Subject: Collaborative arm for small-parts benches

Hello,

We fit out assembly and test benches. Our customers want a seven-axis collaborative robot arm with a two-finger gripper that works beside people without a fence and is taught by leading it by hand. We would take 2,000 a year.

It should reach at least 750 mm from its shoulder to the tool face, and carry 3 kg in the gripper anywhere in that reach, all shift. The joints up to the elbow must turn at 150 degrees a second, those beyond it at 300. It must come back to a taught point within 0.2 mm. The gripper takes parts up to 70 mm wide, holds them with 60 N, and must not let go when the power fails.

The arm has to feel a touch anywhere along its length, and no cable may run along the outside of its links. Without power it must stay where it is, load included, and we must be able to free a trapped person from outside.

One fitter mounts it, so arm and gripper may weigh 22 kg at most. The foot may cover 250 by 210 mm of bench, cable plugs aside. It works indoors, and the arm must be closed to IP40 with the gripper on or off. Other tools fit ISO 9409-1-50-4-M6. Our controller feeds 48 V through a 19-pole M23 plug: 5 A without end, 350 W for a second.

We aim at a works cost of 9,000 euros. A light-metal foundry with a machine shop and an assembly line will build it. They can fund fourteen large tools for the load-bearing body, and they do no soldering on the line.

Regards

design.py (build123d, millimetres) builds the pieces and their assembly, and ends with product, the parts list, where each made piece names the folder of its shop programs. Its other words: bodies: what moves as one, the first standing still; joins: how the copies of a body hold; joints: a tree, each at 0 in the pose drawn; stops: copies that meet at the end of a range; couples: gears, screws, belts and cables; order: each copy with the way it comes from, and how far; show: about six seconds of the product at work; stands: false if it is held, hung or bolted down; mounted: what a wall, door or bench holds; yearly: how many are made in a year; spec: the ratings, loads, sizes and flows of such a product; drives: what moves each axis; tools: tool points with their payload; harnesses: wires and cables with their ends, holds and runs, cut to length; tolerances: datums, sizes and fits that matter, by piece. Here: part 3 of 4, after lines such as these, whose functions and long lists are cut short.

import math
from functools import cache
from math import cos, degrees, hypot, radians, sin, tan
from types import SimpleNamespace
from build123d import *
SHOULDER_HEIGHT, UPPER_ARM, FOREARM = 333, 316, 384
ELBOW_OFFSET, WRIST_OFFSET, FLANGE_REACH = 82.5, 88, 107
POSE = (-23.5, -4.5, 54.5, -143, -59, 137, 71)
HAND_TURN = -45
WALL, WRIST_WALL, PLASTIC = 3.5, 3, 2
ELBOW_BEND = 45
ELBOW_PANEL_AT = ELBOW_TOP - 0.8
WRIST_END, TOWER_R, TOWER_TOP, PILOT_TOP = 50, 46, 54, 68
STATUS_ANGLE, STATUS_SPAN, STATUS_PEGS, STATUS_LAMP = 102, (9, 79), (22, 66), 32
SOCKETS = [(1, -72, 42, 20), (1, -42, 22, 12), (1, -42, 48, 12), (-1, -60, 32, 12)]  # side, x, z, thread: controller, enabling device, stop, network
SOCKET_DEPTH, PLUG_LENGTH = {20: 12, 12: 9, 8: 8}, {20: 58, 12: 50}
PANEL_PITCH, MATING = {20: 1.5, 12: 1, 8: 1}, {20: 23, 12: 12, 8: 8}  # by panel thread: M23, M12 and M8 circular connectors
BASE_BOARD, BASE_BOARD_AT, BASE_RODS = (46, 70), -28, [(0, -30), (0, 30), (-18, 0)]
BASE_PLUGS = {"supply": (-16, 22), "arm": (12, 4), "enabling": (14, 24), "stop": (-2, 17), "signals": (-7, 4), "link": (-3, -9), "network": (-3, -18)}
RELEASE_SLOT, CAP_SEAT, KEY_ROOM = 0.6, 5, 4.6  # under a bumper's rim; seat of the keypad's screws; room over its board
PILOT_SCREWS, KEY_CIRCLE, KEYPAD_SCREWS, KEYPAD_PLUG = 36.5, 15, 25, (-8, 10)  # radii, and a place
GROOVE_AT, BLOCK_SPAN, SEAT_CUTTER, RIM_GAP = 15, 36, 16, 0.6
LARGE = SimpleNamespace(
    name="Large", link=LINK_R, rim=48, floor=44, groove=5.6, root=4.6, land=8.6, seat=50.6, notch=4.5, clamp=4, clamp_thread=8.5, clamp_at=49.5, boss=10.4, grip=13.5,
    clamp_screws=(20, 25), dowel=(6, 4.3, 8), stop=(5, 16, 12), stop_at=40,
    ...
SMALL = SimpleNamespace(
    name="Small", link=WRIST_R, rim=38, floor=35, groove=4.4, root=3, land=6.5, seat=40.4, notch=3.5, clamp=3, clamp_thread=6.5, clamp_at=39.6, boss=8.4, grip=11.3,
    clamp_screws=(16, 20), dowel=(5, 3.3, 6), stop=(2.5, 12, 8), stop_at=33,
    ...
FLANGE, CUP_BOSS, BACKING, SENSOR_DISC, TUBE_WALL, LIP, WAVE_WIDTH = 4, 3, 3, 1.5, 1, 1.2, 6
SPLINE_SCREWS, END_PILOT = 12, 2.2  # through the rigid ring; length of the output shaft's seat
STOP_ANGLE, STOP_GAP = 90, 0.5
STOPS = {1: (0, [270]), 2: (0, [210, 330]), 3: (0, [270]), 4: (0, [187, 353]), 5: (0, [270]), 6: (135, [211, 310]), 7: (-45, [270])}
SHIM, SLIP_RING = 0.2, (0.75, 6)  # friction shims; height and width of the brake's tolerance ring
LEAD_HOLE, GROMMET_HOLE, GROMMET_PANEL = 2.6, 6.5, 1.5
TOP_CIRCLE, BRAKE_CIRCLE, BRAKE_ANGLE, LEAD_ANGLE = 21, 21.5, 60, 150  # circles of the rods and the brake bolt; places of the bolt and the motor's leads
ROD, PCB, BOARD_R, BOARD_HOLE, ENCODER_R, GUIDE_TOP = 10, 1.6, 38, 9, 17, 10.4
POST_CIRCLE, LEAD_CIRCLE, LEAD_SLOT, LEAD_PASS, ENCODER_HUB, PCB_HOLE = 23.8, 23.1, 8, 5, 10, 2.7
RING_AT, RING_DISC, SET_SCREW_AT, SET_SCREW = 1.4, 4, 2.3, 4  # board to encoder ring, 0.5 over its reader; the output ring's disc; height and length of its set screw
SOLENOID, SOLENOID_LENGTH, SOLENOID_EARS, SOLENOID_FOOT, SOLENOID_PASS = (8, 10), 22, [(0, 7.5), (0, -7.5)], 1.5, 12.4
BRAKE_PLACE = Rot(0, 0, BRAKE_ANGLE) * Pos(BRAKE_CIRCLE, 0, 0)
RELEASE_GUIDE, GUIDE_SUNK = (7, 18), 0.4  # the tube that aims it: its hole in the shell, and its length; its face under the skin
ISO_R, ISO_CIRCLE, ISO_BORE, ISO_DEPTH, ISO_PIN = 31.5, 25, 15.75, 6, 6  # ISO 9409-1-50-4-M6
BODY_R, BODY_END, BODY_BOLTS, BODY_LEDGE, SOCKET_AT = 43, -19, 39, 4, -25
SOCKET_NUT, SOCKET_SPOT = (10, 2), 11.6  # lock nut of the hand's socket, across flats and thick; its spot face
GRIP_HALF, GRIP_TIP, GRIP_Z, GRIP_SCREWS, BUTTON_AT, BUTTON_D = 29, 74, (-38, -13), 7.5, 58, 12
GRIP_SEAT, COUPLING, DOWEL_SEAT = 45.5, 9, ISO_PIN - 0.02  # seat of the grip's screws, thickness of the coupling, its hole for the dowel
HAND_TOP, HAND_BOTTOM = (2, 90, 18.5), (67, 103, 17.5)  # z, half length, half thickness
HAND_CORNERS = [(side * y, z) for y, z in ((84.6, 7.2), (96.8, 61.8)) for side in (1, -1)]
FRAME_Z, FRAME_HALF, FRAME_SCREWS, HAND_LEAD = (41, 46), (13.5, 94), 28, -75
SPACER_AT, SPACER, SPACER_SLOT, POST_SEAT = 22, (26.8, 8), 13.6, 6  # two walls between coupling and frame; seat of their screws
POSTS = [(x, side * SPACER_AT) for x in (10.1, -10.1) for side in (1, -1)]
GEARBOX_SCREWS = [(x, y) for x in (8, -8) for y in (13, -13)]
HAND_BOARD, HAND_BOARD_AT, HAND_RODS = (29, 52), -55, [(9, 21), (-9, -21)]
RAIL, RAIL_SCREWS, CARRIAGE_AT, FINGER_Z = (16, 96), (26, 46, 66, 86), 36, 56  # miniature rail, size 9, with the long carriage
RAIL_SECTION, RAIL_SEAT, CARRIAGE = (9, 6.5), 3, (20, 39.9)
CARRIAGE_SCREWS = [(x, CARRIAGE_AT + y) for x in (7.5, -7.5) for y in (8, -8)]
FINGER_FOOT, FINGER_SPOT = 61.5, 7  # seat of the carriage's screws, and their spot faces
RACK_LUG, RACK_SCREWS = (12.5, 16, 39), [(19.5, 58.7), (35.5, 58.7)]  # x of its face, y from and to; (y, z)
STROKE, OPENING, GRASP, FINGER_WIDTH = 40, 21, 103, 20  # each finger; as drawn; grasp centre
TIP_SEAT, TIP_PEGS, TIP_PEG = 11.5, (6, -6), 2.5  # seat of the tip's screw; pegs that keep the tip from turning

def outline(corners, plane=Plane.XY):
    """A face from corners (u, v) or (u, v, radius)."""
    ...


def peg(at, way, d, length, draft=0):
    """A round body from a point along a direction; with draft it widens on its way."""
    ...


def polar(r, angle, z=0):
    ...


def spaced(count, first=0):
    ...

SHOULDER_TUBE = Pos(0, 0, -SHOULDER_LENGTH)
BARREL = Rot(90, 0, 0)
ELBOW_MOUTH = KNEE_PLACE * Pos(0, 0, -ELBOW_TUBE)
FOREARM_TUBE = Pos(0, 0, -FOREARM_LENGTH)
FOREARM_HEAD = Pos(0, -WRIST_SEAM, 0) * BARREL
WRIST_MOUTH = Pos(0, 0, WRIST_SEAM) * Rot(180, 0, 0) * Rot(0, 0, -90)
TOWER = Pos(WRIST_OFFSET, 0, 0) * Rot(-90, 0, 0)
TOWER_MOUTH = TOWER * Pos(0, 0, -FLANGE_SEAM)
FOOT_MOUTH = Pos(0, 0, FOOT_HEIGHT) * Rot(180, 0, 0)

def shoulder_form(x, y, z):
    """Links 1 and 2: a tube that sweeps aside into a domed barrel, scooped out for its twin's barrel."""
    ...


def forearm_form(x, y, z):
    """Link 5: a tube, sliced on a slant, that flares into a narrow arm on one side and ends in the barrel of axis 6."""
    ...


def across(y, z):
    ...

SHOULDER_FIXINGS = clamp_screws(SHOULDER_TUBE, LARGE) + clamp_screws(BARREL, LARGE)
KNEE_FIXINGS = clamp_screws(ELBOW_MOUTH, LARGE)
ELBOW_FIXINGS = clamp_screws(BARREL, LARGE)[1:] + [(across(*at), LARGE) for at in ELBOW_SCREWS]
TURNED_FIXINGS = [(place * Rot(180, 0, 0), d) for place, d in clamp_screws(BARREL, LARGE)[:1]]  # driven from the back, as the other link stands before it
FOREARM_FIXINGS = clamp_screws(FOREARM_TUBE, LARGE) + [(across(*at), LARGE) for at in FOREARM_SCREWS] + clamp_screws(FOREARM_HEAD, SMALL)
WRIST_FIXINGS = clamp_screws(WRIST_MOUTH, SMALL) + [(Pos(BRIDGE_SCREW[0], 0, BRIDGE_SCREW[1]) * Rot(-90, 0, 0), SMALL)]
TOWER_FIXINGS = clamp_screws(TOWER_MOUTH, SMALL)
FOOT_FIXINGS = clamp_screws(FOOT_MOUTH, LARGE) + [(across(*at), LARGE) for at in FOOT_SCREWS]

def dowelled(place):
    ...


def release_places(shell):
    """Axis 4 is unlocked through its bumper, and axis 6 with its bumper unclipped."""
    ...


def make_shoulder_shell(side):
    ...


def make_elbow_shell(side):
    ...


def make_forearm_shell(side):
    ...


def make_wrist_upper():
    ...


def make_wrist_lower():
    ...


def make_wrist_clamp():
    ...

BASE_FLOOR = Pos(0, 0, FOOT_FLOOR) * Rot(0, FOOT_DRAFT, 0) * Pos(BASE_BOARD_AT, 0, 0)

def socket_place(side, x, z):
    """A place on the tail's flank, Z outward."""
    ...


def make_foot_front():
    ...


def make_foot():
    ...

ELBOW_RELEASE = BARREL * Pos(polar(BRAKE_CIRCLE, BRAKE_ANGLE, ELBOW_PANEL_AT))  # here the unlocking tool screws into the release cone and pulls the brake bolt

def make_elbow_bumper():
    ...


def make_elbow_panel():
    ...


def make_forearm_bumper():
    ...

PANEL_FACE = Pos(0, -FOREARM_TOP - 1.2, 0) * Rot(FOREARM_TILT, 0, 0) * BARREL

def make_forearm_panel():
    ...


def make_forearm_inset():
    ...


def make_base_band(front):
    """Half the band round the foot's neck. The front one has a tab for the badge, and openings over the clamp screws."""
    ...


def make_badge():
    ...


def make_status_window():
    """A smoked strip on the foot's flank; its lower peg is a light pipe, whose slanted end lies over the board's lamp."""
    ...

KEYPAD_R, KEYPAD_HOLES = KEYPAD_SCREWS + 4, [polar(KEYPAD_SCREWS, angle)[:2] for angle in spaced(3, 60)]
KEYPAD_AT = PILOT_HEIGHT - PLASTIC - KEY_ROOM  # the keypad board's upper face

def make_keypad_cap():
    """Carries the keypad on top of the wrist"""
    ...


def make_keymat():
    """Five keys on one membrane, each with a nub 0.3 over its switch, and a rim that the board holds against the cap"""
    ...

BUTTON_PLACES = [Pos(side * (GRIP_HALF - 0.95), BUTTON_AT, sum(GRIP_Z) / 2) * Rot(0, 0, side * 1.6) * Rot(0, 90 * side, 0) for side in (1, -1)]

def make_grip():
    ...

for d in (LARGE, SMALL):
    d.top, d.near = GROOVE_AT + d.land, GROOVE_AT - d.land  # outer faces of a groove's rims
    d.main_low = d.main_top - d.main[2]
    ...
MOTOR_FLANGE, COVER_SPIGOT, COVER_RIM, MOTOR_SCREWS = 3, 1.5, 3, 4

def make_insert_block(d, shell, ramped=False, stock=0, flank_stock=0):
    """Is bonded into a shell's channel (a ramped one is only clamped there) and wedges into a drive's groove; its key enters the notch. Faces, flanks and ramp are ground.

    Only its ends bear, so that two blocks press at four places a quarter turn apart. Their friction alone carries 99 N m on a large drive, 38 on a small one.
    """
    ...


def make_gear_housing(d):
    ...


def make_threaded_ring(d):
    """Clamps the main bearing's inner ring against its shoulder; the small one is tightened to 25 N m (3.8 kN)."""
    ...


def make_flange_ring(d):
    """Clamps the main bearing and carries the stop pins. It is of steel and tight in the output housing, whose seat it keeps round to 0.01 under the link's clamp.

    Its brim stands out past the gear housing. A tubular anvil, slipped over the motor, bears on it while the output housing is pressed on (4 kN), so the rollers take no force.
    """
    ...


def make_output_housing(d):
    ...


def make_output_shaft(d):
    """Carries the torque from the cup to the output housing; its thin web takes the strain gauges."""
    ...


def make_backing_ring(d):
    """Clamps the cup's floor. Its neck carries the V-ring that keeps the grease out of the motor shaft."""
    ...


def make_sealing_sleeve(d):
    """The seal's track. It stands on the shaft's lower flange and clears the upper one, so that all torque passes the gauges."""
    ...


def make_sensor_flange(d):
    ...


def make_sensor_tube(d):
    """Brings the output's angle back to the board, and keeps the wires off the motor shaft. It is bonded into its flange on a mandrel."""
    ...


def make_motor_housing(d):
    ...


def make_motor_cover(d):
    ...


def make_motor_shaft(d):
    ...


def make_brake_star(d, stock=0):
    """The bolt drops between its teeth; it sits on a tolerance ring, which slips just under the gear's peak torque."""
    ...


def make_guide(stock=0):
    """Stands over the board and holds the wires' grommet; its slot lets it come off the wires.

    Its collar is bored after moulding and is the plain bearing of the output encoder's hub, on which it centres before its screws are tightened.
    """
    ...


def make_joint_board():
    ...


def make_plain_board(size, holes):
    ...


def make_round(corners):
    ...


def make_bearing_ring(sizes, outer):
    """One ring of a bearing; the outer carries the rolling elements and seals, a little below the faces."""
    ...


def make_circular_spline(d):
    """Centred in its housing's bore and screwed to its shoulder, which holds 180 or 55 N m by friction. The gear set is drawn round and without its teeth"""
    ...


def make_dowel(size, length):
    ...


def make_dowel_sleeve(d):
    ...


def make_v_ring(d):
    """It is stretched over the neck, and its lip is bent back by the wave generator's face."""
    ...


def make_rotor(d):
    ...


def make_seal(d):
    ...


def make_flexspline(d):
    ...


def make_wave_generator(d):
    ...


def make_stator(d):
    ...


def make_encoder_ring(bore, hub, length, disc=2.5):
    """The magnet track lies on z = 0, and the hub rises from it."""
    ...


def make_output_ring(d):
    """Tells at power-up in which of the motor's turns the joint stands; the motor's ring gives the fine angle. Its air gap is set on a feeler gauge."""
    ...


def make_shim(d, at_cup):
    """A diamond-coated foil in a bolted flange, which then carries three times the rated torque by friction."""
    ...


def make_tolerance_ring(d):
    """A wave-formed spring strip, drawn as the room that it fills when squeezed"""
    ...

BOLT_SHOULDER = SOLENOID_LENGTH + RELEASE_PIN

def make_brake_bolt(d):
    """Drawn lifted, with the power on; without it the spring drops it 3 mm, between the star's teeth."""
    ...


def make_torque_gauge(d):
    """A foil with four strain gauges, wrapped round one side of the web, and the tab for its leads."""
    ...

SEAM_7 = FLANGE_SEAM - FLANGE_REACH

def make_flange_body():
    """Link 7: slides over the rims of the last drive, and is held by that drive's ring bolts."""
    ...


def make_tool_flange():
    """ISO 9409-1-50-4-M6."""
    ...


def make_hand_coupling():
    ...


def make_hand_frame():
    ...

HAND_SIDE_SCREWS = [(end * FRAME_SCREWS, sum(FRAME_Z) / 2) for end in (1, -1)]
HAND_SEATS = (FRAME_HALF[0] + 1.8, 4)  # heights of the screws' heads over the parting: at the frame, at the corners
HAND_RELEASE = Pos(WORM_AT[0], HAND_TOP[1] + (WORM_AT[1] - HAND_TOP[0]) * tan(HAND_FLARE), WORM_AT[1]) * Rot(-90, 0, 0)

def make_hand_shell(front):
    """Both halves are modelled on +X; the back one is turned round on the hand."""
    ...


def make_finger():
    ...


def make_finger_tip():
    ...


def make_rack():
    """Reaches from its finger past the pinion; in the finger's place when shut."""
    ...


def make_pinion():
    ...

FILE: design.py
def make_grip_button():
    """Snap-in switch with an oval cap; the panel's face is z = 0. Cap and body are drawn as one"""
    r = BUTTON_D / 2
    with BuildPart() as button:
        with BuildSketch():
            RectangleRounded(18, 26, 7)
        extrude(amount=3)
        fillet(button.edges().group_by(Axis.Z)[-1], 2)
        add(make_round([(0, -10), (r - 0.05, -10), (r - 0.05, 0), (0, 0)]))
        add([Solid.extrude(outline([(side * (r - 0.5), -2.1), (side * (r + 0.4), -2.1), (side * (r - 0.5), -6)], Plane.YZ.offset(-1.5)), (3, 0, 0)) for side in (1, -1)])
    return button.part


def make_hole_plug():
    """Closes a screw's pocket in the grip, flush with its tip. Its ribs are drawn squeezed"""
    return make_round([(0, 0), (3.25, 0), (3.24, -1), (2.8, -1), (3.23, -2), (2.8, -3), (3.21, -4), (2.6, -5), (0, -5)])


def make_cable_bush():
    """Lines the hole through which the buttons' leads enter the grip. Its ribs are drawn squeezed"""
    return make_round([(2.2, -7.9), (2.7, -7.9), (3, -6.5), (3, -5), (2.8, -5), (3, -3), (3, 0), (3.8, 0), (3.8, 0.8), (2.7, 0.8), (2.2, 0.2)])


def make_socket(thread, keys=()):
    """A round panel socket, screwed into the wall; z = 0 is the wall's face. Its keys let only its own plug in."""
    r, depth = MATING[thread] / 2, SOCKET_DEPTH[thread]
    collar = [(thread / 2, 0), (r + 1.5, 0), (r + 1.5, 0.4 * r), (r, 0.4 * r)] * (thread > 8)  # the hand's has none: it is turned to its plug's way and locked by a nut
    with BuildPart() as socket:
        add(make_round([(0, -depth), (thread / 2, -depth), *collar, (r, 1.6 * r), (0.7 * r, 1.6 * r), (0.7 * r, 0.6 * r), (0, 0.6 * r)]))
        for angle in keys:
            add(peg(polar(0.7 * r, angle, 0.6 * r), (0, 0, 1), 1.6, r))
    return socket.part


def make_lock_nut(thread, flats, thick):
    with BuildPart() as nut:
        with BuildSketch():
            RegularPolygon(flats / 2, 6, major_radius=False)
        extrude(amount=-thick)
        Hole(thread / 2)
    return nut.part


def make_plug(thread):
    """A straight cable plug whose nut screws onto the socket."""
    r, length = MATING[thread] / 2, PLUG_LENGTH[thread]
    return make_round([(r, 0.5 * r), (r + 1.5, 0.5 * r), (r + 1.5, 1.9 * r), (r + 0.3, 1.9 * r), (r + 0.3, 2.1 * r), (r + 1, 2.1 * r), (r + 1, 0.75 * length), (0.9 * r, 0.8 * length),
                       (0.75 * r, length), (0, length), (0, 1.6 * r), (r, 1.6 * r)])


def make_socket_cap():
    return make_round([(6, 3), (7.3, 3), (7.3, 11, 1), (0, 11), (0, 9.6), (6, 9.6)])


HAND_SOCKET = Pos(0, 0.5 - BODY_R, SOCKET_AT) * Rot(90, 0, 0)
HAND_PLUG_OUT, HAND_PLUG_DROP = 10.5, 15  # its outlet points to the hand's back, where the lead lies in a loop


def make_hand_plug():
    out, face = HAND_PLUG_OUT, SOCKET_NUT[1] + 0.4
    with BuildPart() as plug:
        add(make_round([(4, face), (5.3, face), (5.3, out + 5.5, 3), (0, out + 5.5), (0, 6.4), (4, 6.4)]))
        add(peg((0, 0, out), (-1, 0, 0), 8, HAND_PLUG_DROP))
    return plug.part


# ---- Where every copy lies, what holds it, and the order of assembly
LINK_STEPS = [((0, 0, SHOULDER_HEIGHT), 0), ((0, 0, 0), -90), ((0, -UPPER_ARM, 0), 90), ((ELBOW_OFFSET, 0, 0), 90), ((-ELBOW_OFFSET, FOREARM, 0), -90), ((0, 0, 0), 90), ((WRIST_OFFSET, 0, 0), 90)]
LINK = [Rot(0, 0, -90)]
for (shift, tilt), angle in zip(LINK_STEPS, POSE):
    LINK.append(LINK[-1] * Pos(shift) * Rot(tilt, 0, 0) * Rot(0, 0, angle))
HAND = LINK[7] * Pos(0, 0, FLANGE_REACH) * Rot(0, 0, HAND_TURN)
SHELL = [LINK[0], LINK[1], LINK[2] * Rot(-90, 0, 0), LINK[3] * Pos(ELBOW_OFFSET, 0, 0) * Rot(0, ELBOW_BEND, 0), LINK[4] * Rot(90, 0, 0) * Rot(0, ELBOW_BEND, 0), LINK[5], LINK[6], HAND]
LINKS = ["foot", "shoulder", "upper arm", "upper elbow", "lower elbow", "forearm", "wrist", "flange"]
# For each axis: the drive's size, the size of the shells' seats, the mouth that takes its motor and the one that takes its output.
AXES = {1: (LARGE, LARGE, FOOT_MOUTH, SHOULDER_TUBE), 2: (LARGE, LARGE, BARREL, BARREL), 3: (LARGE, LARGE, SHOULDER_TUBE, ELBOW_MOUTH), 4: (LARGE, LARGE, BARREL, BARREL),
        5: (SMALL, LARGE, ELBOW_MOUTH, FOREARM_TUBE), 6: (SMALL, SMALL, FOREARM_HEAD, WRIST_MOUTH), 7: (SMALL, SMALL, TOWER_MOUTH, Pos(0, 0, SEAM_7))}
OVER = Rot(180, 0, 0)
MOTOR_SIDE = {n: SHELL[n - 1] * axis[2] for n, axis in AXES.items()}
OUTPUT_SIDE = {n: SHELL[n] * axis[3] * OVER for n, axis in AXES.items()}
UP, DOWN, FRONT, BACK, LEFT, RIGHT = (0, 0, 1), (0, 0, -1), (1, 0, 0), (-1, 0, 0), (0, 1, 0), (0, -1, 0)

places, joins, order = {}, [], []
bodies = {link: [] for link in LINKS}


def point(frame, *at):
    return [round(v, 3) for v in (frame * Pos(*at or (0, 0, 0))).position]


def heading(frame, way):
    return [round(v, 6) for v in (frame * Pos(*way)).position - frame.position]


def fit(piece, body, place):
    """Places one copy and gives its name."""
    places.setdefault(piece, []).append(place)
    bodies.setdefault(body, []).append(f"{piece}-{len(places[piece])}")
    return bodies[body][-1]


def put(copies, frame, way, travel):
    return {"put": [copies] if isinstance(copies, str) else copies, "from": heading(frame, way), "travel": travel}


def lead_in(copy, frame, *moves):
    """The step for a copy that comes round a corner; the moves lead from its place outward."""
    return {"put": [copy], "path": [heading(frame, move) for move in moves]}


def screw_in(piece, body, seats, travel=60):
    """The step that drives parallel screws; each seat's Z points out through the head."""
    return put([fit(piece, body, seat) for seat in seats], seats[0], UP, travel)


def circle(frame, radius, z, count, first=0, turn=Pos()):
    return [frame * Pos(polar(radius, angle, z)) * turn for angle in spaced(count, first)]


def fit_block(n, link, mouth, side):
    """The step that puts one of drive n's blocks into a link's mouth."""
    d, seat, _, _ = AXES[n]
    knee, place = side < 0 and mouth is ELBOW_MOUTH, SHELL[link] * mouth * Pos(0, 0, GROOVE_AT) * Rot(0, 0, 90 - 90 * side)
    return put(fit(f"{d.name if seat is d else 'Adapter'} {'knee' if knee else 'insert'} block", LINKS[link], place), place, FRONT if knee else BACK, 60)

def fit_drive(n):
    """Builds drive n aside, as a group; gives the names of the copies that other entries refer to."""
    d, seat, _, _ = AXES[n]
    fixed, turning, parent, child, rotor = MOTOR_SIDE[n], OUTPUT_SIDE[n], LINKS[n - 1], LINKS[n], f"rotor {n}"
    small, hub, first = f"Screw M{d.screw}x8", f"Screw M{d.hub_screw}x10", 180 / d.bolts
    c = SimpleNamespace()
    for body, frame, pieces in ((parent, fixed, "gear housing, seal, circular spline, threaded ring, motor housing, stator, motor cover"),
                                (child, turning, "output shaft, torque gauge, sealing sleeve, cup shim, flexspline, backing ring, sensor flange, sensor tube, output housing"),
                                (rotor, fixed, "motor shaft, rotor, tolerance ring, brake star, wave generator")):
        for piece in pieces.split(", "):
            setattr(c, piece.replace(" ", "_"), fit(f"{d.name} {piece}", body, frame))
    bearing = lambda which, z, inner, outer: [fit(f"{d.name} {which} bearing {ring} ring", body, fixed * Pos(0, 0, z)) for ring, body in (("inner", inner), ("outer", outer))]
    main, lower, upper = bearing("main", d.main_low, parent, child), bearing("lower", d.lower_at, rotor, parent), bearing("upper", d.cover_at, rotor, parent)
    ring_frame = turning * Rot(0, 0, STOPS[n][0])
    c.flange_ring, stop = fit(f"{d.name} flange ring", child, ring_frame), fit(f"{d.name} stop pin", parent, fixed * Pos(polar(d.stop_at, STOP_ANGLE, d.stop_low)))
    strikers = [fit(f"{d.name} striker pin", child, ring_frame * Pos(polar(d.stop_at, angle, d.ring_low))) for angle in STOPS[n][1]]
    v_ring = fit(f"{d.name} V-ring", child, turning)
    c.brake = fixed * Pos(0, 0, d.cover_top) * BRAKE_PLACE
    brake = c.solenoid, c.bolt = [fit("Brake solenoid", parent, c.brake), fit(f"{d.name} brake bolt", f"bolt {n}", c.brake)]
    motor_ring = fit(f"{d.name} motor encoder ring", rotor, fixed * Pos(0, 0, d.board - RING_AT) * OVER)
    ring_place = fixed * Pos(0, 0, d.board + PCB + RING_AT)
    output_ring = fit(f"{d.name} output encoder ring", child, ring_place)
    shims = [fit(f"{d.name} end shim", child, turning * Pos(0, 0, z)) for z in (0, -SENSOR_DISC - SHIM)]
    c.board, guide = fit("Joint board", parent, fixed * Pos(0, 0, d.board)), fit("Guide", parent, fixed * Pos(0, 0, d.board + PCB))
    c.top_grommet, c.end_grommet = fit("Grommet", parent, fixed * Pos(0, 0, d.board + PCB + GUIDE_TOP - GROMMET_PANEL)), fit("Grommet", child, turning * Pos(0, 0, d.disc - 3.5))
    # Pressed bearings and seals are drawn line to line with their seats; the bearings' fits stand under "tolerances"
    joins.extend([a, b, "press"] for a, b in ((c.seal, c.gear_housing), (main[1], c.output_housing), (lower[0], c.motor_shaft), (upper[0], c.motor_shaft),
                                              (c.wave_generator, c.motor_shaft), (c.tolerance_ring, c.motor_shaft), (c.brake_star, c.tolerance_ring),
                                              (c.flange_ring, c.output_housing), (stop, c.gear_housing), *((pin, c.flange_ring) for pin in strikers), (v_ring, c.backing_ring)))
    if not d.main_play:
        joins.append([main[0], c.gear_housing, "press"])
    joins.extend([a, b, "glue"] for a, b in ((c.stator, c.motor_housing), (c.rotor, c.motor_shaft), (c.torque_gauge, c.output_shaft), (lower[1], c.motor_housing),
                                             (upper[1], c.motor_cover), (motor_ring, c.motor_shaft), (c.sealing_sleeve, c.output_shaft), (c.sensor_tube, c.sensor_flange)))
    top, below = (lambda copies: put(copies, fixed, UP, 110)), (lambda copies: put(copies, fixed, DOWN, 150))
    group = lambda name, base, *steps: {"group": f"{name} {n}", "steps": [{"put": [base]}, *steps]}
    if n < 7:
        closing = [screw_in("Screw M2.5x22" if d is LARGE else "Screw M2x16", child, circle(turning, d.ring_bolts, -d.top, d.bolts, first, OVER))]
    else:
        closing = [below(fit("Flange body", child, HAND)), screw_in("Screw M2x20", child, circle(turning, d.ring_bolts, -d.top - BODY_LEDGE, d.bolts, first, OVER))]
    order.extend([
        group("torque sensor", c.output_shaft, put(c.torque_gauge, turning, FRONT, 30), top(c.sealing_sleeve), top(c.cup_shim)),
        group("rotor", c.motor_shaft, below(lower), top(c.rotor), top(c.tolerance_ring)),
        group("motor", c.motor_housing, top(c.stator), top(f"@rotor {n}"), top(c.brake_star), top(upper), top(c.motor_cover),
              screw_in(small, parent, circle(fixed, d.cover_bolts, d.cover_at + COVER_SPIGOT + COVER_RIM, MOTOR_SCREWS)), below(c.wave_generator), top(brake),
              screw_in("Screw M2x8", parent, [c.brake * Pos(*at, SOLENOID_FOOT) for at in SOLENOID_EARS])),
        group("sensor shaft", c.sensor_flange, below(c.end_grommet), top(c.sensor_tube)),
        group("guide", guide, top(c.top_grommet)),
        group("flange ring", c.flange_ring, top(strikers)),
        group("drive", c.gear_housing, below(stop), below(c.seal), top(c.circular_spline),
              screw_in("Screw M{}x{}".format(*d.spline_screw), parent, circle(fixed, d.spline_bolts, d.spline[2], SPLINE_SCREWS)),
              below(f"@flange ring {n}"), below(main), below(c.threaded_ring), below(f"@torque sensor {n}"),
              top(c.flexspline), top(c.backing_ring), screw_in(hub, child, circle(turning, d.hub_bolts, d.shaft_top + CUP_BOSS + BACKING, d.bolts, first)), top(v_ring),
              top(f"@motor {n}"), screw_in(small, parent, circle(fixed, d.motor_bolts, d.top + MOTOR_FLANGE, MOTOR_SCREWS, 45)), top(motor_ring),
              screw_in("Spacer rod", parent, circle(fixed, TOP_CIRCLE, d.cover_top, 3)), top(c.board), below(shims[0]), below(f"@sensor shaft {n}"), below(shims[1]), below(c.output_housing),
              screw_in(hub if d is LARGE else "Screw M2.5x8", child, circle(turning, d.end_bolts, d.disc - d.end, d.bolts, first, OVER)), *closing,
              top(output_ring), screw_in("Set screw M2x4", child, [ring_place * Pos(0, d.tube + SET_SCREW, SET_SCREW_AT) * Rot(-90, 0, 0)]),
              top(f"@guide {n}"), screw_in("Screw M2.5x16", parent, circle(fixed, TOP_CIRCLE, d.board + PCB + GUIDE_TOP, 3)),
              screw_in("Release cone", f"bolt {n}", [c.brake * Pos(0, 0, BOLT_SHOULDER)]))])
    return c


def close_shell(link, fixings):
    """The halves press the blocks into the drives' grooves: M4 screws at 0.8 N m (1 kN), M3 at 0.4 N m (0.7 kN).

    Screws between the seats take 0.3 N m, and the two at the foot's lands 2.5 N m, last.
    """
    seats = {}
    for place, d in fixings:
        seats.setdefault(f"Screw M{d.clamp}x{d.clamp_screws[dowelled(place)]}", []).append(SHELL[link] * place * Pos(0, 0, d.grip))
    order.extend(screw_in(screw, LINKS[link], at, 66) for screw, at in seats.items())


def fit_release(body, place, shell):
    """The steps that put a release guide and its plug into a shell."""
    guide, plug = (fit(piece, body, place * Pos(0, 0, -GUIDE_SUNK)) for piece in ("Release guide", "Release plug"))
    joins.extend([[guide, shell, "glue"], [plug, guide, "press"]])
    return [put(guide, place, UP, 25), put(plug, place, UP, 15)]


def bring(piece, link, way, travel=130, place=Pos(), join=None):
    """The step that brings one piece to a link; place and way are in the frame of the link's shells."""
    copy = fit(piece, LINKS[link], SHELL[link] * place)
    order.append(put(copy, SHELL[link], way, travel))
    if join:
        joins.append([copy, *join])
    return copy


def bring_shell(piece, link, side, *moves, seats=(True, True), plugs=None, dowels=()):
    """A half shell, with the blocks for the drives before and after it bonded in; the moves lead from its place outward."""
    shell = fit(piece, LINKS[link], SHELL[link])
    steps = [{"put": [shell]}]
    for n, has_seat in zip((link, link + 1), seats):
        if has_seat:
            step = fit_block(n, link, AXES[n][3 if n == link else 2], side)
            block = step["put"][0]
            if "knee" in block:  # this half goes on at a slant, so the block is laid into the drive's groove first, keyed by the notch, and the half clamps it there
                order.append(step)
            else:
                steps.append(step)
                joins.append([block, shell, "glue"])
    for place in release_places(plugs) if plugs else []:
        steps += fit_release(LINKS[link], SHELL[link] * place, shell)
    for place, d in dowels:
        if dowelled(place):
            sleeve = fit(f"{d.name} dowel sleeve", LINKS[link], SHELL[link] * place)
            steps.append(put(sleeve, SHELL[link] * place, UP, 15))
            joins.append([sleeve, shell, "press"])
    name = halves[shell] = f"{piece.lower()} {link}"
    order.extend([{"group": name, "steps": steps}, lead_in(f"@{name}", SHELL[link], *moves) if moves else {"put": [f"@{name}"]}])


def bring_drive(n, way):
    drives[n] = fit_drive(n)
    order.append(put(f"@drive {n}", MOTOR_SIDE[n], way, 130))


drives, halves = {}, {}
FROM_FRONT, FROM_BACK = (130, 0, 0), (-130, 0, 0)
SOCKET_PIECES = ["Controller socket", "Enabling socket", "Stop socket", "Network socket"]

# Foot
bring_shell("Foot", 0, -1, seats=(False, True), dowels=FOOT_FIXINGS)
for (side, x, z, _), piece in zip(SOCKETS, SOCKET_PIECES):
    bring(piece, 0, heading(socket_place(side, x, z), UP), 30, socket_place(side, x, z))
bring("Socket nut", 0, heading(socket_place(*SOCKETS[0][:3]), DOWN), 30, socket_place(*SOCKETS[0][:3]) * Pos(0, 0, -WALL))
BASE_BOARD_PLACE = LINK[0] * BASE_FLOOR * Pos(0, 0, ROD)
order.append(screw_in("Spacer rod", "foot", [BASE_BOARD_PLACE * Pos(*at, -ROD) for at in BASE_RODS]))
order.append(put(fit("Base board", "foot", BASE_BOARD_PLACE), LINK[0], FRONT, 80))
order.append(screw_in("Screw M2.5x6", "foot", [BASE_BOARD_PLACE * Pos(*at, PCB) for at in BASE_RODS]))
bring_drive(1, FRONT)
bring_shell("Foot front", 0, 1, FROM_FRONT, seats=(False, True), plugs="foot")
close_shell(0, FOOT_FIXINGS)
bring("Base band front", 0, FRONT, join=("Foot front-1", "glue"))
bring("Base band back", 0, BACK, place=Rot(0, 0, 180), join=("Foot-1", "glue"))
bring("Badge", 0, FRONT, join=("Base band front-1", "glue"))
for side in (1, -1):
    bring("Status window", 0, polar(1, side * STATUS_ANGLE), 55, Rot(0, 0, side * STATUS_ANGLE), ("Foot-1", "glue"))

# Shoulder and upper arm
for link in (1, 2):
    bring_shell("Shoulder back shell", link, -1, FROM_BACK, dowels=SHOULDER_FIXINGS)
    bring_drive(link + 1, FRONT)
    bring_shell("Shoulder front shell", link, 1, FROM_FRONT, plugs="shoulder")
    close_shell(link, SHOULDER_FIXINGS)

# Elbow. With the elbow folded, the second front shell slides on along the axis.
for link, moves in ((3, [heading(ELBOW_MOUTH, FROM_FRONT)]), (4, [(8, 0, 0), (0, -130, 0)])):
    bring_shell("Elbow front shell", link, 1, *moves)
    bring_drive(link + 1, BACK)
    bring_shell("Elbow back shell", link, -1, FROM_BACK, plugs="elbow", dowels=ELBOW_FIXINGS)
    for fixings in (KNEE_FIXINGS, TURNED_FIXINGS, ELBOW_FIXINGS):
        close_shell(link, fixings)
    bumper = bring("Elbow bumper", link, RIGHT, 50, join=(f"Elbow front shell-{link - 2}", "snap"))
    joins.append([bumper, f"Elbow back shell-{link - 2}", "snap"])
    bring("Elbow plug", link, RIGHT, 15, ELBOW_RELEASE, (bumper, "press"))
    bring("Elbow panel", link, RIGHT, 20, BARREL * Pos(0, 0, ELBOW_PANEL_AT), (bumper, "glue"))

# Forearm
bring_shell("Forearm back shell", 5, -1, FROM_BACK, dowels=FOREARM_FIXINGS)
bring_drive(6, FRONT)
bring_shell("Forearm front shell", 5, 1, FROM_FRONT)
close_shell(5, FOREARM_FIXINGS)
joins.append([bring("Forearm bumper", 5, RIGHT, 50, join=("Forearm front shell-1", "snap")), "Forearm back shell-1", "snap"])
bring("Forearm panel", 5, heading(PANEL_FACE, UP), 20, PANEL_FACE, ("Forearm bumper-1", "glue"))
bring("Forearm inset", 5, heading(PANEL_FACE, UP), 20, PANEL_FACE, ("Forearm panel-1", "glue"))

# Wrist and keypad
bring_shell("Wrist lower shell", 6, -1, (0, -130, 0), dowels=WRIST_FIXINGS + TOWER_FIXINGS)
bring_drive(7, FRONT)
bring_shell("Wrist clamp shell", 6, 1, FROM_FRONT, seats=(False, True))
close_shell(6, TOWER_FIXINGS)
bring_shell("Wrist upper shell", 6, 1, (0, 70, 0), seats=(True, False), plugs="wrist")
close_shell(6, WRIST_FIXINGS)
PILOT = LINK[6] * TOWER * Pos(0, 0, TOWER_TOP)
order += [{"group": "keypad", "steps": [{"put": [fit("Keypad cap", "wrist", PILOT)]}, put(fit("Keymat", "wrist", PILOT * Pos(0, 0, KEYPAD_AT)), PILOT, DOWN, 30),
                                        put(fit("Keypad board", "wrist", PILOT * Pos(0, 0, KEYPAD_AT - PCB)), PILOT, DOWN, 30),
                                        screw_in("Tapping screw 2.2x6.5", "wrist", circle(PILOT, KEYPAD_SCREWS, KEYPAD_AT - PCB, 3, 60, OVER))]},
          put("@keypad", PILOT, UP, 40), screw_in("Screw M3x8", "wrist", circle(PILOT, PILOT_SCREWS, CAP_SEAT, 3))]

# Flange and grip
bring("Hand socket", 7, RIGHT, 30, HAND_SOCKET)
bring("Hand socket nut", 7, RIGHT, 30, HAND_SOCKET * Pos(0, 0, SOCKET_NUT[1]))
bring("Cable bush", 7, RIGHT, 12, Pos(0, SMALL.floor + 0.09, SOCKET_AT) * Rot(90, 0, 0), ("Flange body-1", "press"))
buttons = [put(fit(piece, "flange", HAND * place), HAND * place, UP, 20) for piece, place in zip(("Grip button", "Enabling button"), BUTTON_PLACES)]
joins += [[step["put"][0], "Grip-1", "snap"] for step in buttons]
order += [{"group": "grip", "steps": [{"put": [fit("Grip", "flange", HAND)]}, *buttons]}, put("@grip", HAND, LEFT, 30),
          screw_in("Screw M3x10", "flange", [HAND * Pos(side * GRIP_SCREWS, GRIP_SEAT, SOCKET_AT) * Rot(-90, 0, 0) for side in (1, -1)])]
for side in (1, -1):
    bring("Hole plug", 7, LEFT, 20, Pos(side * GRIP_SCREWS, GRIP_TIP, SOCKET_AT) * Rot(-90, 0, 0), ("Grip-1", "press"))
bring("Tool flange", 7, UP, 30)
order.append(screw_in("Screw M3x8", "flange", circle(HAND, BODY_BOLTS, BODY_END + 3.5, 6)))

# Hand
HAND_BOARD_PLACE = HAND * Pos(0, HAND_BOARD_AT, FRAME_Z[0] - ROD) * OVER
hand = [{"put": [fit("Hand frame", "flange", HAND)]}, put([fit("Hand gear motor", "flange", HAND), fit("Hand gear motor shaft", "pinion", HAND)], HAND, DOWN, 30),
        screw_in("Screw M3x8", "flange", [HAND * Pos(*at, FRAME_Z[1] - 3) for at in GEARBOX_SCREWS]), put(fit("Pinion", "pinion", HAND), HAND, UP, 20),
        screw_in("Spacer rod", "flange", [HAND_BOARD_PLACE * Pos(*at, -ROD) for at in HAND_RODS]), put(fit("Hand board", "flange", HAND_BOARD_PLACE), HAND, DOWN, 30),
        screw_in("Screw M2.5x6", "flange", [HAND_BOARD_PLACE * Pos(*at, PCB) for at in HAND_RODS])]
joins.append(["Pinion-1", "Hand gear motor shaft-1", "glue"])
FINGERS = {"left finger": HAND, "right finger": HAND * Rot(0, 0, 180)}
for finger, frame in FINGERS.items():
    moved = frame * Pos(0, OPENING, 0)
    hand += [put(fit("Finger rail", "flange", frame), HAND, UP, 20), screw_in("Screw M3x8", "flange", [frame * Pos(0, at, FRAME_Z[1] + RAIL_SEAT) for at in RAIL_SCREWS]),
             put(fit("Finger carriage", finger, moved), frame, LEFT, 70)]
for finger, frame in FINGERS.items():
    moved = frame * Pos(0, OPENING, 0)
    order.append({"group": finger, "steps": [{"put": [fit("Finger", finger, moved)]}, put(fit("Rack", finger, moved), frame, FRONT, 20),
                                             screw_in("Screw M2.5x8", finger, [moved * Pos(RACK_LUG[0], 0, 0) * across(*at) for at in RACK_SCREWS]), put(fit("Finger tip", finger, moved), frame, RIGHT, 20),
                                             screw_in("Tapping screw 2.9x9.5", finger, [moved * Pos(0, TIP_SEAT, GRASP) * Rot(-90, 0, 0)])]})
    hand += [put(f"@{finger}", HAND, UP, 30), screw_in("Screw M3x8", finger, [moved * Pos(*at, FINGER_FOOT) for at in CARRIAGE_SCREWS])]
hand += [put([fit("Hand spacer", "flange", HAND * Pos(0, side * SPACER_AT, 0)) for side in (1, -1)], HAND, DOWN, 50), put(fit("Hand coupling", "flange", HAND), HAND, DOWN, 30),
         screw_in("Screw M4x40", "flange", [HAND * Pos(*at, POST_SEAT) * OVER for at in POSTS]), put(fit("Hand dowel", "flange", HAND * Pos(polar(ISO_CIRCLE, -HAND_TURN, -5))), HAND, DOWN, 20),
         put(fit("Hand back shell", "flange", HAND * Rot(0, 0, 180)), HAND, BACK, 50), put(fit("Hand grommet", "flange", HAND * Pos(0, HAND_LEAD, HAND_TOP[0])), HAND, FRONT, 30),
         put(fit("Hand front shell", "flange", HAND), HAND, FRONT, 50),
         *(screw_in("Screw M2.5x6", "flange", [frame * Pos(HAND_SEATS[0], 0, 0) * across(*at) for at in HAND_SIDE_SCREWS]) for frame in FINGERS.values()),
         screw_in("Tapping screw 2.2x9.5", "flange", [HAND * Pos(HAND_SEATS[1], 0, 0) * across(*at) for at in HAND_CORNERS])]
hand += fit_release("flange", HAND * HAND_RELEASE, "Hand back shell-1")
joins.append(["Hand dowel-1", "Hand coupling-1", "press"])
order += [{"group": "hand", "steps": hand}, put("@hand", HAND, UP, 30), screw_in("Screw M6x10", "flange", [HAND * Pos(side * ISO_CIRCLE, 0, 3) for side in (1, -1)])]
bring("Hand plug", 7, RIGHT, 30, HAND_SOCKET)
for (side, x, z, _), piece in zip(SOCKETS, ("Controller plug", "Enabling plug", "Socket cap", "Network plug")):
    bring(piece, 0, heading(socket_place(side, x, z), UP), 40, socket_place(side, x, z))

# ---- Wiring
# +48V   from the controller, 5 A without end and 7.3 A for a second: controller socket, 6.3 A fuse on the base board, then the bus from
#        board to board through each hollow drive, all in AWG20 (8.8 A). The controller takes up the braking energy; its breaker trips before the fuse.
# STO_A, STO_B   two stop channels of 48 V from the controller's own stop circuit, each through a 0.25 A fuse and a contact on the stop socket.
#        The controller gaps them in turn, and every joint board reads both, so a short to the bus or between them shows.
# SAFE, VGATE   48 V behind a 1.5 A fuse for the brake and, on axis 7, the hand; 12 V for the gate drivers. On each joint board both pass two switches in series,
#        one for each stop channel, and are read back. When a channel opens, the motor brakes, in 0.5 s at most, and the bolt is dropped at rest; after 0.9 to 1.6 s both go off.
# +12V, +5V, +3V3   made on each joint board for encoder readers, controller, torque bridge, keypad and grip buttons (0.3 A together).
# +24V   made from SAFE on the hand board for the gripper's motor, 1 A. Its current is measured, and chopped at 0.74 A (68 N a finger) for every grip.
# EN_A, EN_B; GRIP_A, GRIP_B   the two contacts of the enabling device, and of the grip's three-position button. Each is fed from its own stop channel and returns
#        on a core of its own, past all processors, to the controller's two-channel stop circuit.
# CAN FD, 5 Mbit/s, is terminated in the controller and, through TERM, at the hand's socket, so the hand may come off.
# Each motor hangs on its board's bridge (J3), each brake on its switch (J4), each torque bridge on its amplifier (J5); both encoders are read on the board.
# The controller holds each joint's torque against its motor's current and the twist between its encoders; a watchdog resets a board that hangs, which drops its bolt.
# A second processor on each joint board reads current and encoders itself. The controller opens both stop channels when the two disagree or one falls silent.
# The second processor also opens one of its board's two switches for SAFE and VGATE at once, as a faulty first one could drive on until they go off.
# In the drives the wires lie loose, untwisted at the middle of the axis's range. They are fine-stranded, and the CAN pair has no jacket; the stop pins hold their twist to 1,800 degrees a metre.
# The torque bridge's supply and signal are each a screened twisted pair, whose screens end on pin 5 of J5.
BUS = {"+48V": "red", "GND": "black", "STO_A": "orange", "CANH": "yellow", "GRIP_A": "violet", "STO_B": "brown", "GRIP_B": "grey", "CANL": "green"}
CAN = ("CANH", "CANL")
BUS_AMPS = {0: 5, 1: 4.5, 2: 3.5, 3: 2.8, 4: 2, 5: 1.5, 6: 1.1, 7: 0.7}
HAND_BUS = {"SAFE": "red", "CANH": "yellow", "GND": "black", "CANL": "green"}
GRIP = {"GUIDE": "white", "GND": "black", "STO_A": "orange", "GRIP_A": "violet", "STO_B": "brown", "GRIP_B": "grey"}
GAUGE = {"+3V3": "red", "SG_P": "green", "SG_N": "white", "GND": "black"}
HAND_JOINT = (26, 0, -21)  # the plug pair of the hand's socket, in the flange
# Free lengths: board socket to top grommet (bus, gauge), end grommet to the gauge leads' hole, motor leads, brake leads
LARGE.leads, SMALL.leads = (45, 50, 29, 50, 22), (45, 50, 23, 50, 22)
# The bus through each link, from a drive's end to the next board: free lengths, points and tapes, in the frame of the link's shells
BUS_WAYS = {1: [100, (-2, -16, -108), (-6, -45, -98), "neck", 85, (-4, -102, -36)], 2: [100, (-2, -86, -12), (-6, -88, -45), "neck", 65, (-6, -48, -90)],
            3: [150, (-24, -10, -88), (-12, -42, -66), (0, -72, -48), (0, -93, -38)], 4: [145, (0, -80, -10), (0, -68, -42), (-16, -42, -68), (-28, -30, -84)],
            5: [140, (-2, -12, -205), (-6, -45, -175), "arm", 124, (-4, -72, -50), (0, -88, -45), (0, -98, -35)], 6: [150, (8, 3, -33), (34, 22, -26), (58, 32, -6), (78, 38, 20)]}
# Tapes: shell, its form and wall, a point in its room, the way from there to the wall, and the way of the wires
TAPES = {"neck": ("Shoulder back shell", shoulder_form, WALL, (-10, -60, -66), (0, -0.8, -0.6), (0, -0.6, 0.8)),
         "arm": ("Forearm back shell", forearm_form, WRIST_WALL, (-9, -68, -115), LEFT, UP)}
harnesses = []


def end(copy, by, frame, at, out, **more):
    return {"on": copy, "by": by, "at": point(frame, *at), "out": heading(frame, out), **more}


def on_board(board, number, **more):
    return {"board": board, "ref": f"J{number}", **more}


def led(frame, *places):
    return [point(frame, *at) for at in places]


def taped(link, shell, form, wall, start, way, along):
    at, copy = Vector(start), next(copy for copy in bodies[LINKS[link]] if copy.startswith(shell))
    while form(*at) < -wall - 2:
        at += Vector(way) * 0.1
    return {"by": "tape", "on": copy, "at": point(SHELL[link], *at), "along": heading(SHELL[link], along), "after": f"@{halves[copy]}"}


def pin_to_pin(a, b, nets, size, amps):
    return [[net, f"{a}.{pin}", f"{b}.{pin}", f"{size} PTFE {colour}", amps] for pin, (net, colour) in enumerate(nets.items(), 1)]


def pair(kind, thick, a, b, nets, names):
    """Two of a plug's nets as a twisted pair."""
    return {"kind": kind, "d": thick, "from": a, "to": b, "cores": [[net, str(pin), str(pin), colour, 0.02] for pin, (net, colour) in enumerate(nets.items(), 1) if net in names]}


def bus_wires(a, b, n):
    return pin_to_pin(a, b, BUS, "AWG20 flex", BUS_AMPS[n])[:2] + [wire for wire in pin_to_pin(a, b, BUS, "AWG26 flex", 0.05)[2:] if wire[0] not in CAN]


def can_pair(a, b, nets):
    return pair("2x0.14 twisted-pair torsion cable", 1.7, a, b, nets, CAN)


def harness(name, after, ends, runs, **more):
    harnesses.append({"name": name, "after": after, "ends": ends, "runs": runs, **more})


for n, c in drives.items():
    d, fixed, turning = AXES[n][0], MOTOR_SIDE[n], OUTPUT_SIDE[n]
    top, low, (to_bus, to_amplifier, to_gauge, to_motor, to_brake) = d.board + PCB + GUIDE_TOP - GROMMET_PANEL / 2, d.disc - 3.5 + GROMMET_PANEL / 2, d.leads
    harness(f"Motor {n}", c.board, {"motor": end(c.stator, "lead", fixed, polar(POST_CIRCLE, LEAD_ANGLE, d.cover_top), UP, row=heading(fixed, polar(1, LEAD_ANGLE + 90)), pitch=1.5),
                                    "bridge": on_board(c.board, 3, fitted_in_place=True)},
            [["motor", to_motor, *led(fixed, polar(LEAD_CIRCLE, LEAD_ANGLE, d.board + 10), (-23, 6, d.board + 23)), "bridge"]],
            wires=pin_to_pin("motor", "bridge", {"U": "red", "V": "white", "W": "black"}, *(("AWG20", 5) if d is LARGE else ("AWG22", 2.5))))
    harness(f"Brake {n}", c.board, {"coil": end(c.solenoid, "lead", c.brake, (1, -SOLENOID[1] / 2, SOLENOID_LENGTH - 1), RIGHT, row=heading(c.brake, FRONT), pitch=1),
                                    "switch": on_board(c.board, 4)},
            [["coil", to_brake, *led(fixed, (22, 15, d.board + 17)), "switch"]], wires=pin_to_pin("coil", "switch", {"SAFE": "red", "BRAKE": "blue"}, "AWG28", 0.05))
    ends = {"out": on_board(c.board, 2 if n < 7 else 8, fitted_in_place=True, keyed="black housing"), "amplifier": on_board(c.board, 5, fitted_in_place=True),
            "gauge": end(c.torque_gauge, "lead", turning, (d.end_bolts, 0, d.gauge + 4), DOWN, row=heading(turning, LEFT), pitch=0.65)}
    holds = {"top": {"by": c.top_grommet, "at": point(fixed, 0, 0, top), "along": heading(fixed, DOWN)}, "low": {"by": c.end_grommet, "at": point(turning, 0, 0, low), "along": heading(fixed, DOWN)},
             "potting": {"by": "glue", "on": c.output_housing, "at": point(turning, d.end_bolts, 0, d.disc - d.end), "along": heading(turning, UP)}}  # seals the leads' hole against the gear's grease
    runs = [["out", to_bus, *led(fixed, (8, -11, top + 16)), "top"], ["amplifier", to_amplifier, *led(fixed, (16, -1, top + 12)), "top"], ["top", round(top - low + 2), "low"],
            {"via": ["low", to_gauge, *led(turning, (d.end_bolts / 2, 0, low - 9)), "potting", round(d.gauge + 4 - d.disc + d.end, 1), "gauge"], "cover": "sleeve"}]
    cables = [pair("2x0.03 screened twisted-pair torsion cable", 1.1, "amplifier", "gauge", GAUGE, names) for names in (("+3V3", "GND"), ("SG_P", "SG_N"))]
    if n < 7:
        ends["next"] = on_board(drives[n + 1].board, 1, after=f"@drive {n + 1}", fitted_in_place=True, keyed="natural housing")
        holds |= {name: taped(n, *tape) for name, tape in TAPES.items() if name in BUS_WAYS[n]}
        runs.append({"via": ["low", *(point(SHELL[n], *step) if isinstance(step, tuple) else step for step in BUS_WAYS[n]), "next"], "cover": "twisted"})
        wires = bus_wires("out", "next", n)
        cables.append(can_pair("out", "next", BUS))
    else:
        ends |= {"hand": end("Flange body-1", "PicoBlade 5", HAND, HAND_JOINT, LEFT, row=heading(HAND, FRONT), mates="Hand socket.plug", after="Hand socket nut-1", fitted_in_place=True),
                 "grip": on_board(c.board, 6, fitted_in_place=True)}
        holds["fork"] = {"at": point(HAND, 0, BODY_R + 3, SOCKET_AT), "along": heading(HAND, LEFT)}
        runs += [["low", 55, *led(HAND, (5, 9, -13), (14, 18, -18), (24, 16, -21)), "hand"], ["grip", 50, *led(fixed, (-12, -10, top + 12)), "top"],
                 {"via": ["low", 55, *led(HAND, (0, 9, -15), (0, 23, -20), (0, 34, SOCKET_AT)), "fork"], "cover": "sleeve"}]
        wires = pin_to_pin("out", "hand", HAND_BUS | {"TERM": "blue"}, "AWG26 flex", BUS_AMPS[n])[::2]
        cables.append(can_pair("out", "hand", HAND_BUS))
        for name, pins, side, step, place in zip(("guide", "enable"), ((1, 2), (3, 4, 5, 6)), (1, -1), buttons, BUTTON_PLACES):
            ends[name] = end(step["put"][0], f"PicoBlade {len(pins)}", HAND * place, (0, 0, -10), DOWN, row=heading(HAND, LEFT), fitted_in_place=True)
            runs.append(["fork", 70, *led(HAND, *((side * x, y, SOCKET_AT - side * 7) for x, y in ((-3, 53), (-13, 60), (-3, 68), (12, 62)))), name])
            wires += [[net, f"grip.{pin}", f"{name}.{pin - pins[0] + 1}", f"AWG30 flex PTFE {colour}", 0.01] for pin, (net, colour) in enumerate(GRIP.items(), 1) if pin in pins]
    # The gauge's leads are drawn through flange and housing as these go on, before the rest of this harness
    harness(f"Bus {n}", f"@guide {n}", ends, runs, holds=holds, wires=wires, cables=cables)

harness("Hand socket", "Hand socket nut-1", {"socket": end("Hand socket-1", "lead", HAND * HAND_SOCKET, (0, 0, -SOCKET_DEPTH[8]), DOWN, row=heading(HAND, UP), pitch=1),
                                             "plug": end("Flange body-1", "PicoBlade 5", HAND, HAND_JOINT, RIGHT, row=heading(HAND, FRONT), mates="Bus 7.hand", fitted_in_place=True)},
        [["socket", 50, *led(HAND, (8, -24, -22), (20, -18, -21)), "plug"]],
        wires=pin_to_pin("socket", "plug", HAND_BUS, "AWG26", BUS_AMPS[7]) + [["CANL>TERM", "socket.4", "plug.5", "AWG30 PTFE blue", 0.02]])

harness("Keypad", "Wrist clamp shell-1", {"joint": on_board(drives[7].board, 7), "keys": on_board("Keypad board-1", 1)},
        [["joint", 110, *led(MOTOR_SIDE[7], (23, 21, 74), (27, 2, 84), (14, -16, 90), (-4, -8, 93), (-8, 10, 102)), "keys"]],
        wires=pin_to_pin("joint", "keys", {"+3V3": "red", "GND": "black", "KEYS": "white", "LAMP": "green"}, "AWG28", 0.02))

# Foot
SOCKET_FRAMES = [LINK[0] * socket_place(*at) for *at, _ in SOCKETS]
SOCKET_COPIES = {piece.split()[0].lower(): f"{piece}-1" for piece in SOCKET_PIECES}
SUPPLY = {"VIN": "red", "GND": "black"}
SIGNALS = {"STOP_A": "orange", "EN_A": "white", "GRIP_A": "violet", "CANH": "yellow", "CANL": "green", "STOP_B": "brown", "EN_B": "blue", "GRIP_B": "grey"}
NETWORK = {"TX+": "yellow", "RX+": "white", "TX-": "orange", "RX-": "blue"}
PAIRS = {net: NETWORK[net] for net in ("TX+", "TX-", "RX+", "RX-")}
ENABLING = {"STO_A": "brown", "EN_A": "white", "STO_B": "blue", "EN_B": "black"}
STOP_LOOP = {"LOOP_A": "brown", "STO_A": "white", "LOOP_B": "blue", "STO_B": "black"}
# The sockets come with their leads, crimped on the bench. The housings pass through the sockets' holes, and are plugged once the board is in.
inside = {name: end(copy, "lead", frame, (0, 0, -SOCKET_DEPTH[socket[3]]), DOWN, row=heading(LINK[0], UP), pitch=1.3)
          for (name, copy), frame, socket in zip(SOCKET_COPIES.items(), SOCKET_FRAMES, SOCKETS)}
# For each socket its pins, and for each of its housings the nets, the free length and the way
PIGTAILS = {"controller": (SUPPLY | SIGNALS | PAIRS, {"supply": (SUPPLY, 55, [(-64, 30, 46), (-49, 23, 47)]), "signals": (SIGNALS, 75, [(-66, 20, 44), (-42, 6, 40)]),
                                                      "link": (PAIRS, 90, [(-70, 14, 44), (-40, -7, 42)])}),
            "enabling": (ENABLING, {"enabling": (ENABLING, 55, [(-36, 40, 28), (-20, 28, 38)])}),
            "stop": (STOP_LOOP, {"stop": (STOP_LOOP, 60, [(-36, 30, 48)])}),
            "network": (NETWORK, {"network": (PAIRS, 62, [(-52, -34, 38), (-36, -21, 38)])})}
for name, (pins, housings) in PIGTAILS.items():
    harness(f"{name.capitalize()} socket", SOCKET_COPIES[name],
            {"socket": inside[name]} | {plug: on_board("Base board-1", list(BASE_PLUGS).index(plug) + 1, after="Screw M2.5x6-1") for plug in housings},
            [{"via": ["socket", length, *led(LINK[0], *way), plug]} | ({"cover": "twisted"} if nets is PAIRS else {}) for plug, (nets, length, way) in housings.items()],
            wires=[[net, f"socket.{list(pins).index(net) + 1}", f"{plug}.{pin}", *((f"AWG20 PTFE {colour}", BUS_AMPS[0]) if nets is SUPPLY else (f"AWG26 PTFE {colour}", 0.05))]
                   for plug, (nets, _, _) in housings.items() for pin, (net, colour) in enumerate(nets.items(), 1)])
harness("Bus 0", "Base board-1", {"out": on_board("Base board-1", 2), "next": on_board(drives[1].board, 1, after="@drive 1", keyed="natural housing")},
        [["out", 44, *led(LINK[0], (-6, 14, 44)), "next"]], wires=bus_wires("out", "next", 0), cables=[can_pair("out", "next", BUS)])

# The cables to the controller, the enabling device and the network turn toward the back, and go on outside.
# The controller's has a screened twisted pair each for CAN (120 ohm), TX and RX (100 ohm). Its screens end all round in the metal plug, which earths the foot through the socket's bare thread.
for k, plug, kind, thick, nets, bend, height, length in ((0, "Controller plug-1", "14x0.25 screened hybrid cable with three screened twisted pairs", 10, SUPPLY | SIGNALS | PAIRS, 70, 22, 142),
                                                         (1, "Enabling plug-1", "4x0.25 cable", 4.6, ENABLING, 52, 4, 114), (3, "Network plug-1", "4x0.14 screened twisted-pair cable", 4.6, NETWORK, 33, 16, 85)):
    (name, socket), size, frame = list(SOCKET_COPIES.items())[k], SOCKETS[k][3], SOCKET_FRAMES[k]
    away = {"by": "open", "at": [*point(frame, -bend - 30, 0, PLUG_LENGTH[size] + bend)[:2], height], "out": heading(frame, FRONT)}
    cores = [[net, str(pin), str(pin), *([f"{colour} 1 mm2", BUS_AMPS[0]] if net in ("VIN", "GND") else [colour, 0.05])] for pin, (net, colour) in enumerate(nets.items(), 1)]
    harness(f"{name.capitalize()} cable", plug, {"plug": end(socket, "M23 19" if size == 20 else "M12 4", frame, (0, 0, PLUG_LENGTH[size]), UP, drawn=plug, keyed=("M23", "A-coded", "B-coded", "D-coded")[k]), "away": away},
            [["plug", length, "away"]], cables=[{"kind": kind, "d": thick, "from": "plug", "to": "away", "cores": cores}])

# Hand
harness("Hand motor", "Hand board-1", {"motor": end("Hand gear motor-1", "lead", HAND, (0, -17.5, FRAME_Z[0] - 18), RIGHT, row=heading(HAND, FRONT), pitch=1), "board": on_board("Hand board-1", 2)},
        [["motor", 36, *led(HAND, (0, -27, 22), (2, -31, 13)), "board"]],
        wires=pin_to_pin("motor", "board", {"M1": "red", "M2": "white", "+3V3": "blue", "GND": "black", "ENC_A": "yellow", "ENC_B": "green"}, "AWG26", 0.8))
harness("Hand lead", "Hand grommet-1", {"plug": end("Hand socket-1", "M8 4", HAND * HAND_SOCKET, (-HAND_PLUG_DROP, 0, HAND_PLUG_OUT), BACK, drawn="Hand plug-1", after="Hand plug-1"),
                                        "board": on_board("Hand board-1", 1, fitted_in_place=True)},
        [["plug", 80, *led(HAND, (-28, -64, -27), (-16, -77, -27), (-2, -76, -15)), "grommet", 18, "board"]],
        holds={"grommet": {"by": "Hand grommet-1", "at": point(HAND, 0, HAND_LEAD, HAND_TOP[0] + 1), "along": heading(HAND, UP)}},
        cables=[{"kind": "4x0.08 cable", "d": 3.3, "from": "plug", "to": "board",
                 "cores": [[net.replace("SAFE", "SAFE>+48V"), str(pin), str(pin), colour, BUS_AMPS[7] if pin % 2 else 0.05] for pin, (net, colour) in enumerate(HAND_BUS.items(), 1)]}])


def copies(name, piece):
    return [place * piece for place in places[name]]


if __name__ == "__main__":
    assembly = Compound(children=[
        *copies("Foot", make_foot()),  # Foot

        *copies("Foot front", make_foot_front()),  # Foot front
        *copies("Base band front", make_base_band(True)),  # Base band front
        *copies("Base band back", make_base_band(False)),  # Base band back
        *copies("Badge", make_badge()),  # Badge
        *copies("Status window", make_status_window()),  # Status window
        *copies("Shoulder front shell", make_shoulder_shell(1)),  # Shoulder front shell
        *copies("Shoulder back shell", make_shoulder_shell(-1)),  # Shoulder back shell
        *copies("Elbow front shell", make_elbow_shell(1)),  # Elbow front shell
        *copies("Elbow back shell", make_elbow_shell(-1)),  # Elbow back shell
        *copies("Forearm front shell", make_forearm_shell(1)),  # Forearm front shell
        *copies("Forearm back shell", make_forearm_shell(-1)),  # Forearm back shell
        *copies("Wrist lower shell", make_wrist_lower()),  # Wrist lower shell
        *copies("Wrist upper shell", make_wrist_upper()),  # Wrist upper shell
        *copies("Wrist clamp shell", make_wrist_clamp()),  # Wrist clamp shell
        *copies("Elbow bumper", make_elbow_bumper()),  # Elbow bumper
        *copies("Elbow panel", make_elbow_panel()),  # Elbow panel
        *copies("Forearm bumper", make_forearm_bumper()),  # Forearm bumper
        *copies("Forearm panel", make_forearm_panel()),  # Forearm panel
        *copies("Forearm inset", make_forearm_inset()),  # Forearm inset
        *copies("Keymat", make_keymat()),  # Keymat
        *copies("Grip", make_grip()),  # Grip
        *copies("Flange body", make_flange_body()),  # Flange body
        *copies("Tool flange", make_tool_flange()),  # Tool flange
        *copies("Hand coupling", make_hand_coupling()),  # Hand coupling
        *copies("Hand frame", make_hand_frame()),  # Hand frame
        *copies("Finger", make_finger()),  # Finger
        *copies("Finger tip", make_finger_tip()),  # Finger tip
        *copies("Rack", make_rack()),  # Rack
        *copies("Pinion", make_pinion()),  # Pinion
        *copies("Guide", make_guide()),  # Guide
        *copies("Joint board", make_joint_board()),  # Joint board
        *copies("Keypad cap", make_keypad_cap()),  # Keypad cap
        *copies("Hand front shell", make_hand_shell(True)),  # Hand front shell
        *copies("Hand back shell", make_hand_shell(False)),  # Hand back shell
        *copies("Base board", make_plain_board(BASE_BOARD, BASE_RODS)),  # Base board
        *copies("Hand board", make_plain_board(HAND_BOARD, HAND_RODS)),  # Hand board
        *copies("Keypad board", make_plain_board(KEYPAD_R, KEYPAD_HOLES)),  # Keypad board
        *copies("Adapter insert block", make_insert_block(SMALL, LARGE)),  # Adapter insert block
        *copies("Adapter knee block", make_insert_block(SMALL, LARGE, True)),  # Adapter knee block
        *copies("Large knee block", make_insert_block(LARGE, LARGE, True)),  # Large knee block
        *copies("Large insert block", make_insert_block(LARGE, LARGE)),  # Large insert block
        *copies("Large gear housing", make_gear_housing(LARGE)),  # Large gear housing
        *copies("Large threaded ring", make_threaded_ring(LARGE)),  # Large threaded ring
        *copies("Large flange ring", make_flange_ring(LARGE)),  # Large flange ring
        *copies("Large output housing", make_output_housing(LARGE)),  # Large output housing
        *copies("Large output shaft", make_output_shaft(LARGE)),  # Large output shaft
        *copies("Large backing ring", make_backing_ring(LARGE)),  # Large backing ring
        *copies("Large sealing sleeve", make_sealing_sleeve(LARGE)),  # Large sealing sleeve
        *copies("Large sensor flange", make_sensor_flange(LARGE)),  # Large sensor flange
        *copies("Large sensor tube", make_sensor_tube(LARGE)),  # Large sensor tube
        *copies("Large motor housing", make_motor_housing(LARGE)),  # Large motor housing
        *copies("Large motor cover", make_motor_cover(LARGE)),  # Large motor cover
        *copies("Large motor shaft", make_motor_shaft(LARGE)),  # Large motor shaft
        *copies("Large brake star", make_brake_star(LARGE)),  # Large brake star
        *copies("Large circular spline", make_circular_spline(LARGE)),  # Large circular spline
        *copies("Large stop pin", make_dowel(*LARGE.stop[:2])),  # Large stop pin
        *copies("Large striker pin", make_dowel(*LARGE.stop[::2])),  # Large striker pin
        *copies("Large dowel sleeve", make_dowel_sleeve(LARGE)),  # Large dowel sleeve
        *copies("Large V-ring", make_v_ring(LARGE)),  # Large V-ring
        *copies("Large flexspline", make_flexspline(LARGE)),  # Large flexspline
        *copies("Large wave generator", make_wave_generator(LARGE)),  # Large wave generator
        *copies("Large stator", make_stator(LARGE)),  # Large stator
        *copies("Large rotor", make_rotor(LARGE)),  # Large rotor
        *copies("Large seal", make_seal(LARGE)),  # Large seal
        *copies("Large torque gauge", make_torque_gauge(LARGE)),  # Large torque gauge
        *copies("Large tolerance ring", make_tolerance_ring(LARGE)),  # Large tolerance ring
        *copies("Large brake bolt", make_brake_bolt(LARGE)),  # Large brake bolt
        *copies("Large main bearing inner ring", make_bearing_ring(LARGE.main, False)),  # Large main bearing inner ring
        *copies("Large main bearing outer ring", make_bearing_ring(LARGE.main, True)),  # Large main bearing outer ring
        *copies("Large lower bearing inner ring", make_bearing_ring(LARGE.lower, False)),  # Large lower bearing inner ring
        *copies("Large lower bearing outer ring", make_bearing_ring(LARGE.lower, True)),  # Large lower bearing outer ring
        *copies("Large upper bearing inner ring", make_bearing_ring(LARGE.upper, False)),  # Large upper bearing inner ring
        *copies("Large upper bearing outer ring", make_bearing_ring(LARGE.upper, True)),  # Large upper bearing outer ring
        *copies("Large motor encoder ring", make_encoder_ring(LARGE.encoder_seat, LARGE.encoder_seat + 2, 5)),  # Large motor encoder ring
        *copies("Large output encoder ring", make_output_ring(LARGE)),  # Large output encoder ring
        *copies("Large cup shim", make_shim(LARGE, True)),  # Large cup shim
        *copies("Large end shim", make_shim(LARGE, False)),  # Large end shim
        *copies("Small insert block", make_insert_block(SMALL, SMALL)),  # Small insert block
        *copies("Small gear housing", make_gear_housing(SMALL)),  # Small gear housing
        *copies("Small threaded ring", make_threaded_ring(SMALL)),  # Small threaded ring
        *copies("Small flange ring", make_flange_ring(SMALL)),  # Small flange ring
        *copies("Small output housing", make_output_housing(SMALL)),  # Small output housing
        *copies("Small output shaft", make_output_shaft(SMALL)),  # Small output shaft
        *copies("Small backing ring", make_backing_ring(SMALL)),  # Small backing ring
        *copies("Small sealing sleeve", make_sealing_sleeve(SMALL)),  # Small sealing sleeve
        *copies("Small sensor flange", make_sensor_flange(SMALL)),  # Small sensor flange
        *copies("Small sensor tube", make_sensor_tube(SMALL)),  # Small sensor tube
        *copies("Small motor housing", make_motor_housing(SMALL)),  # Small motor housing
        *copies("Small motor cover", make_motor_cover(SMALL)),  # Small motor cover
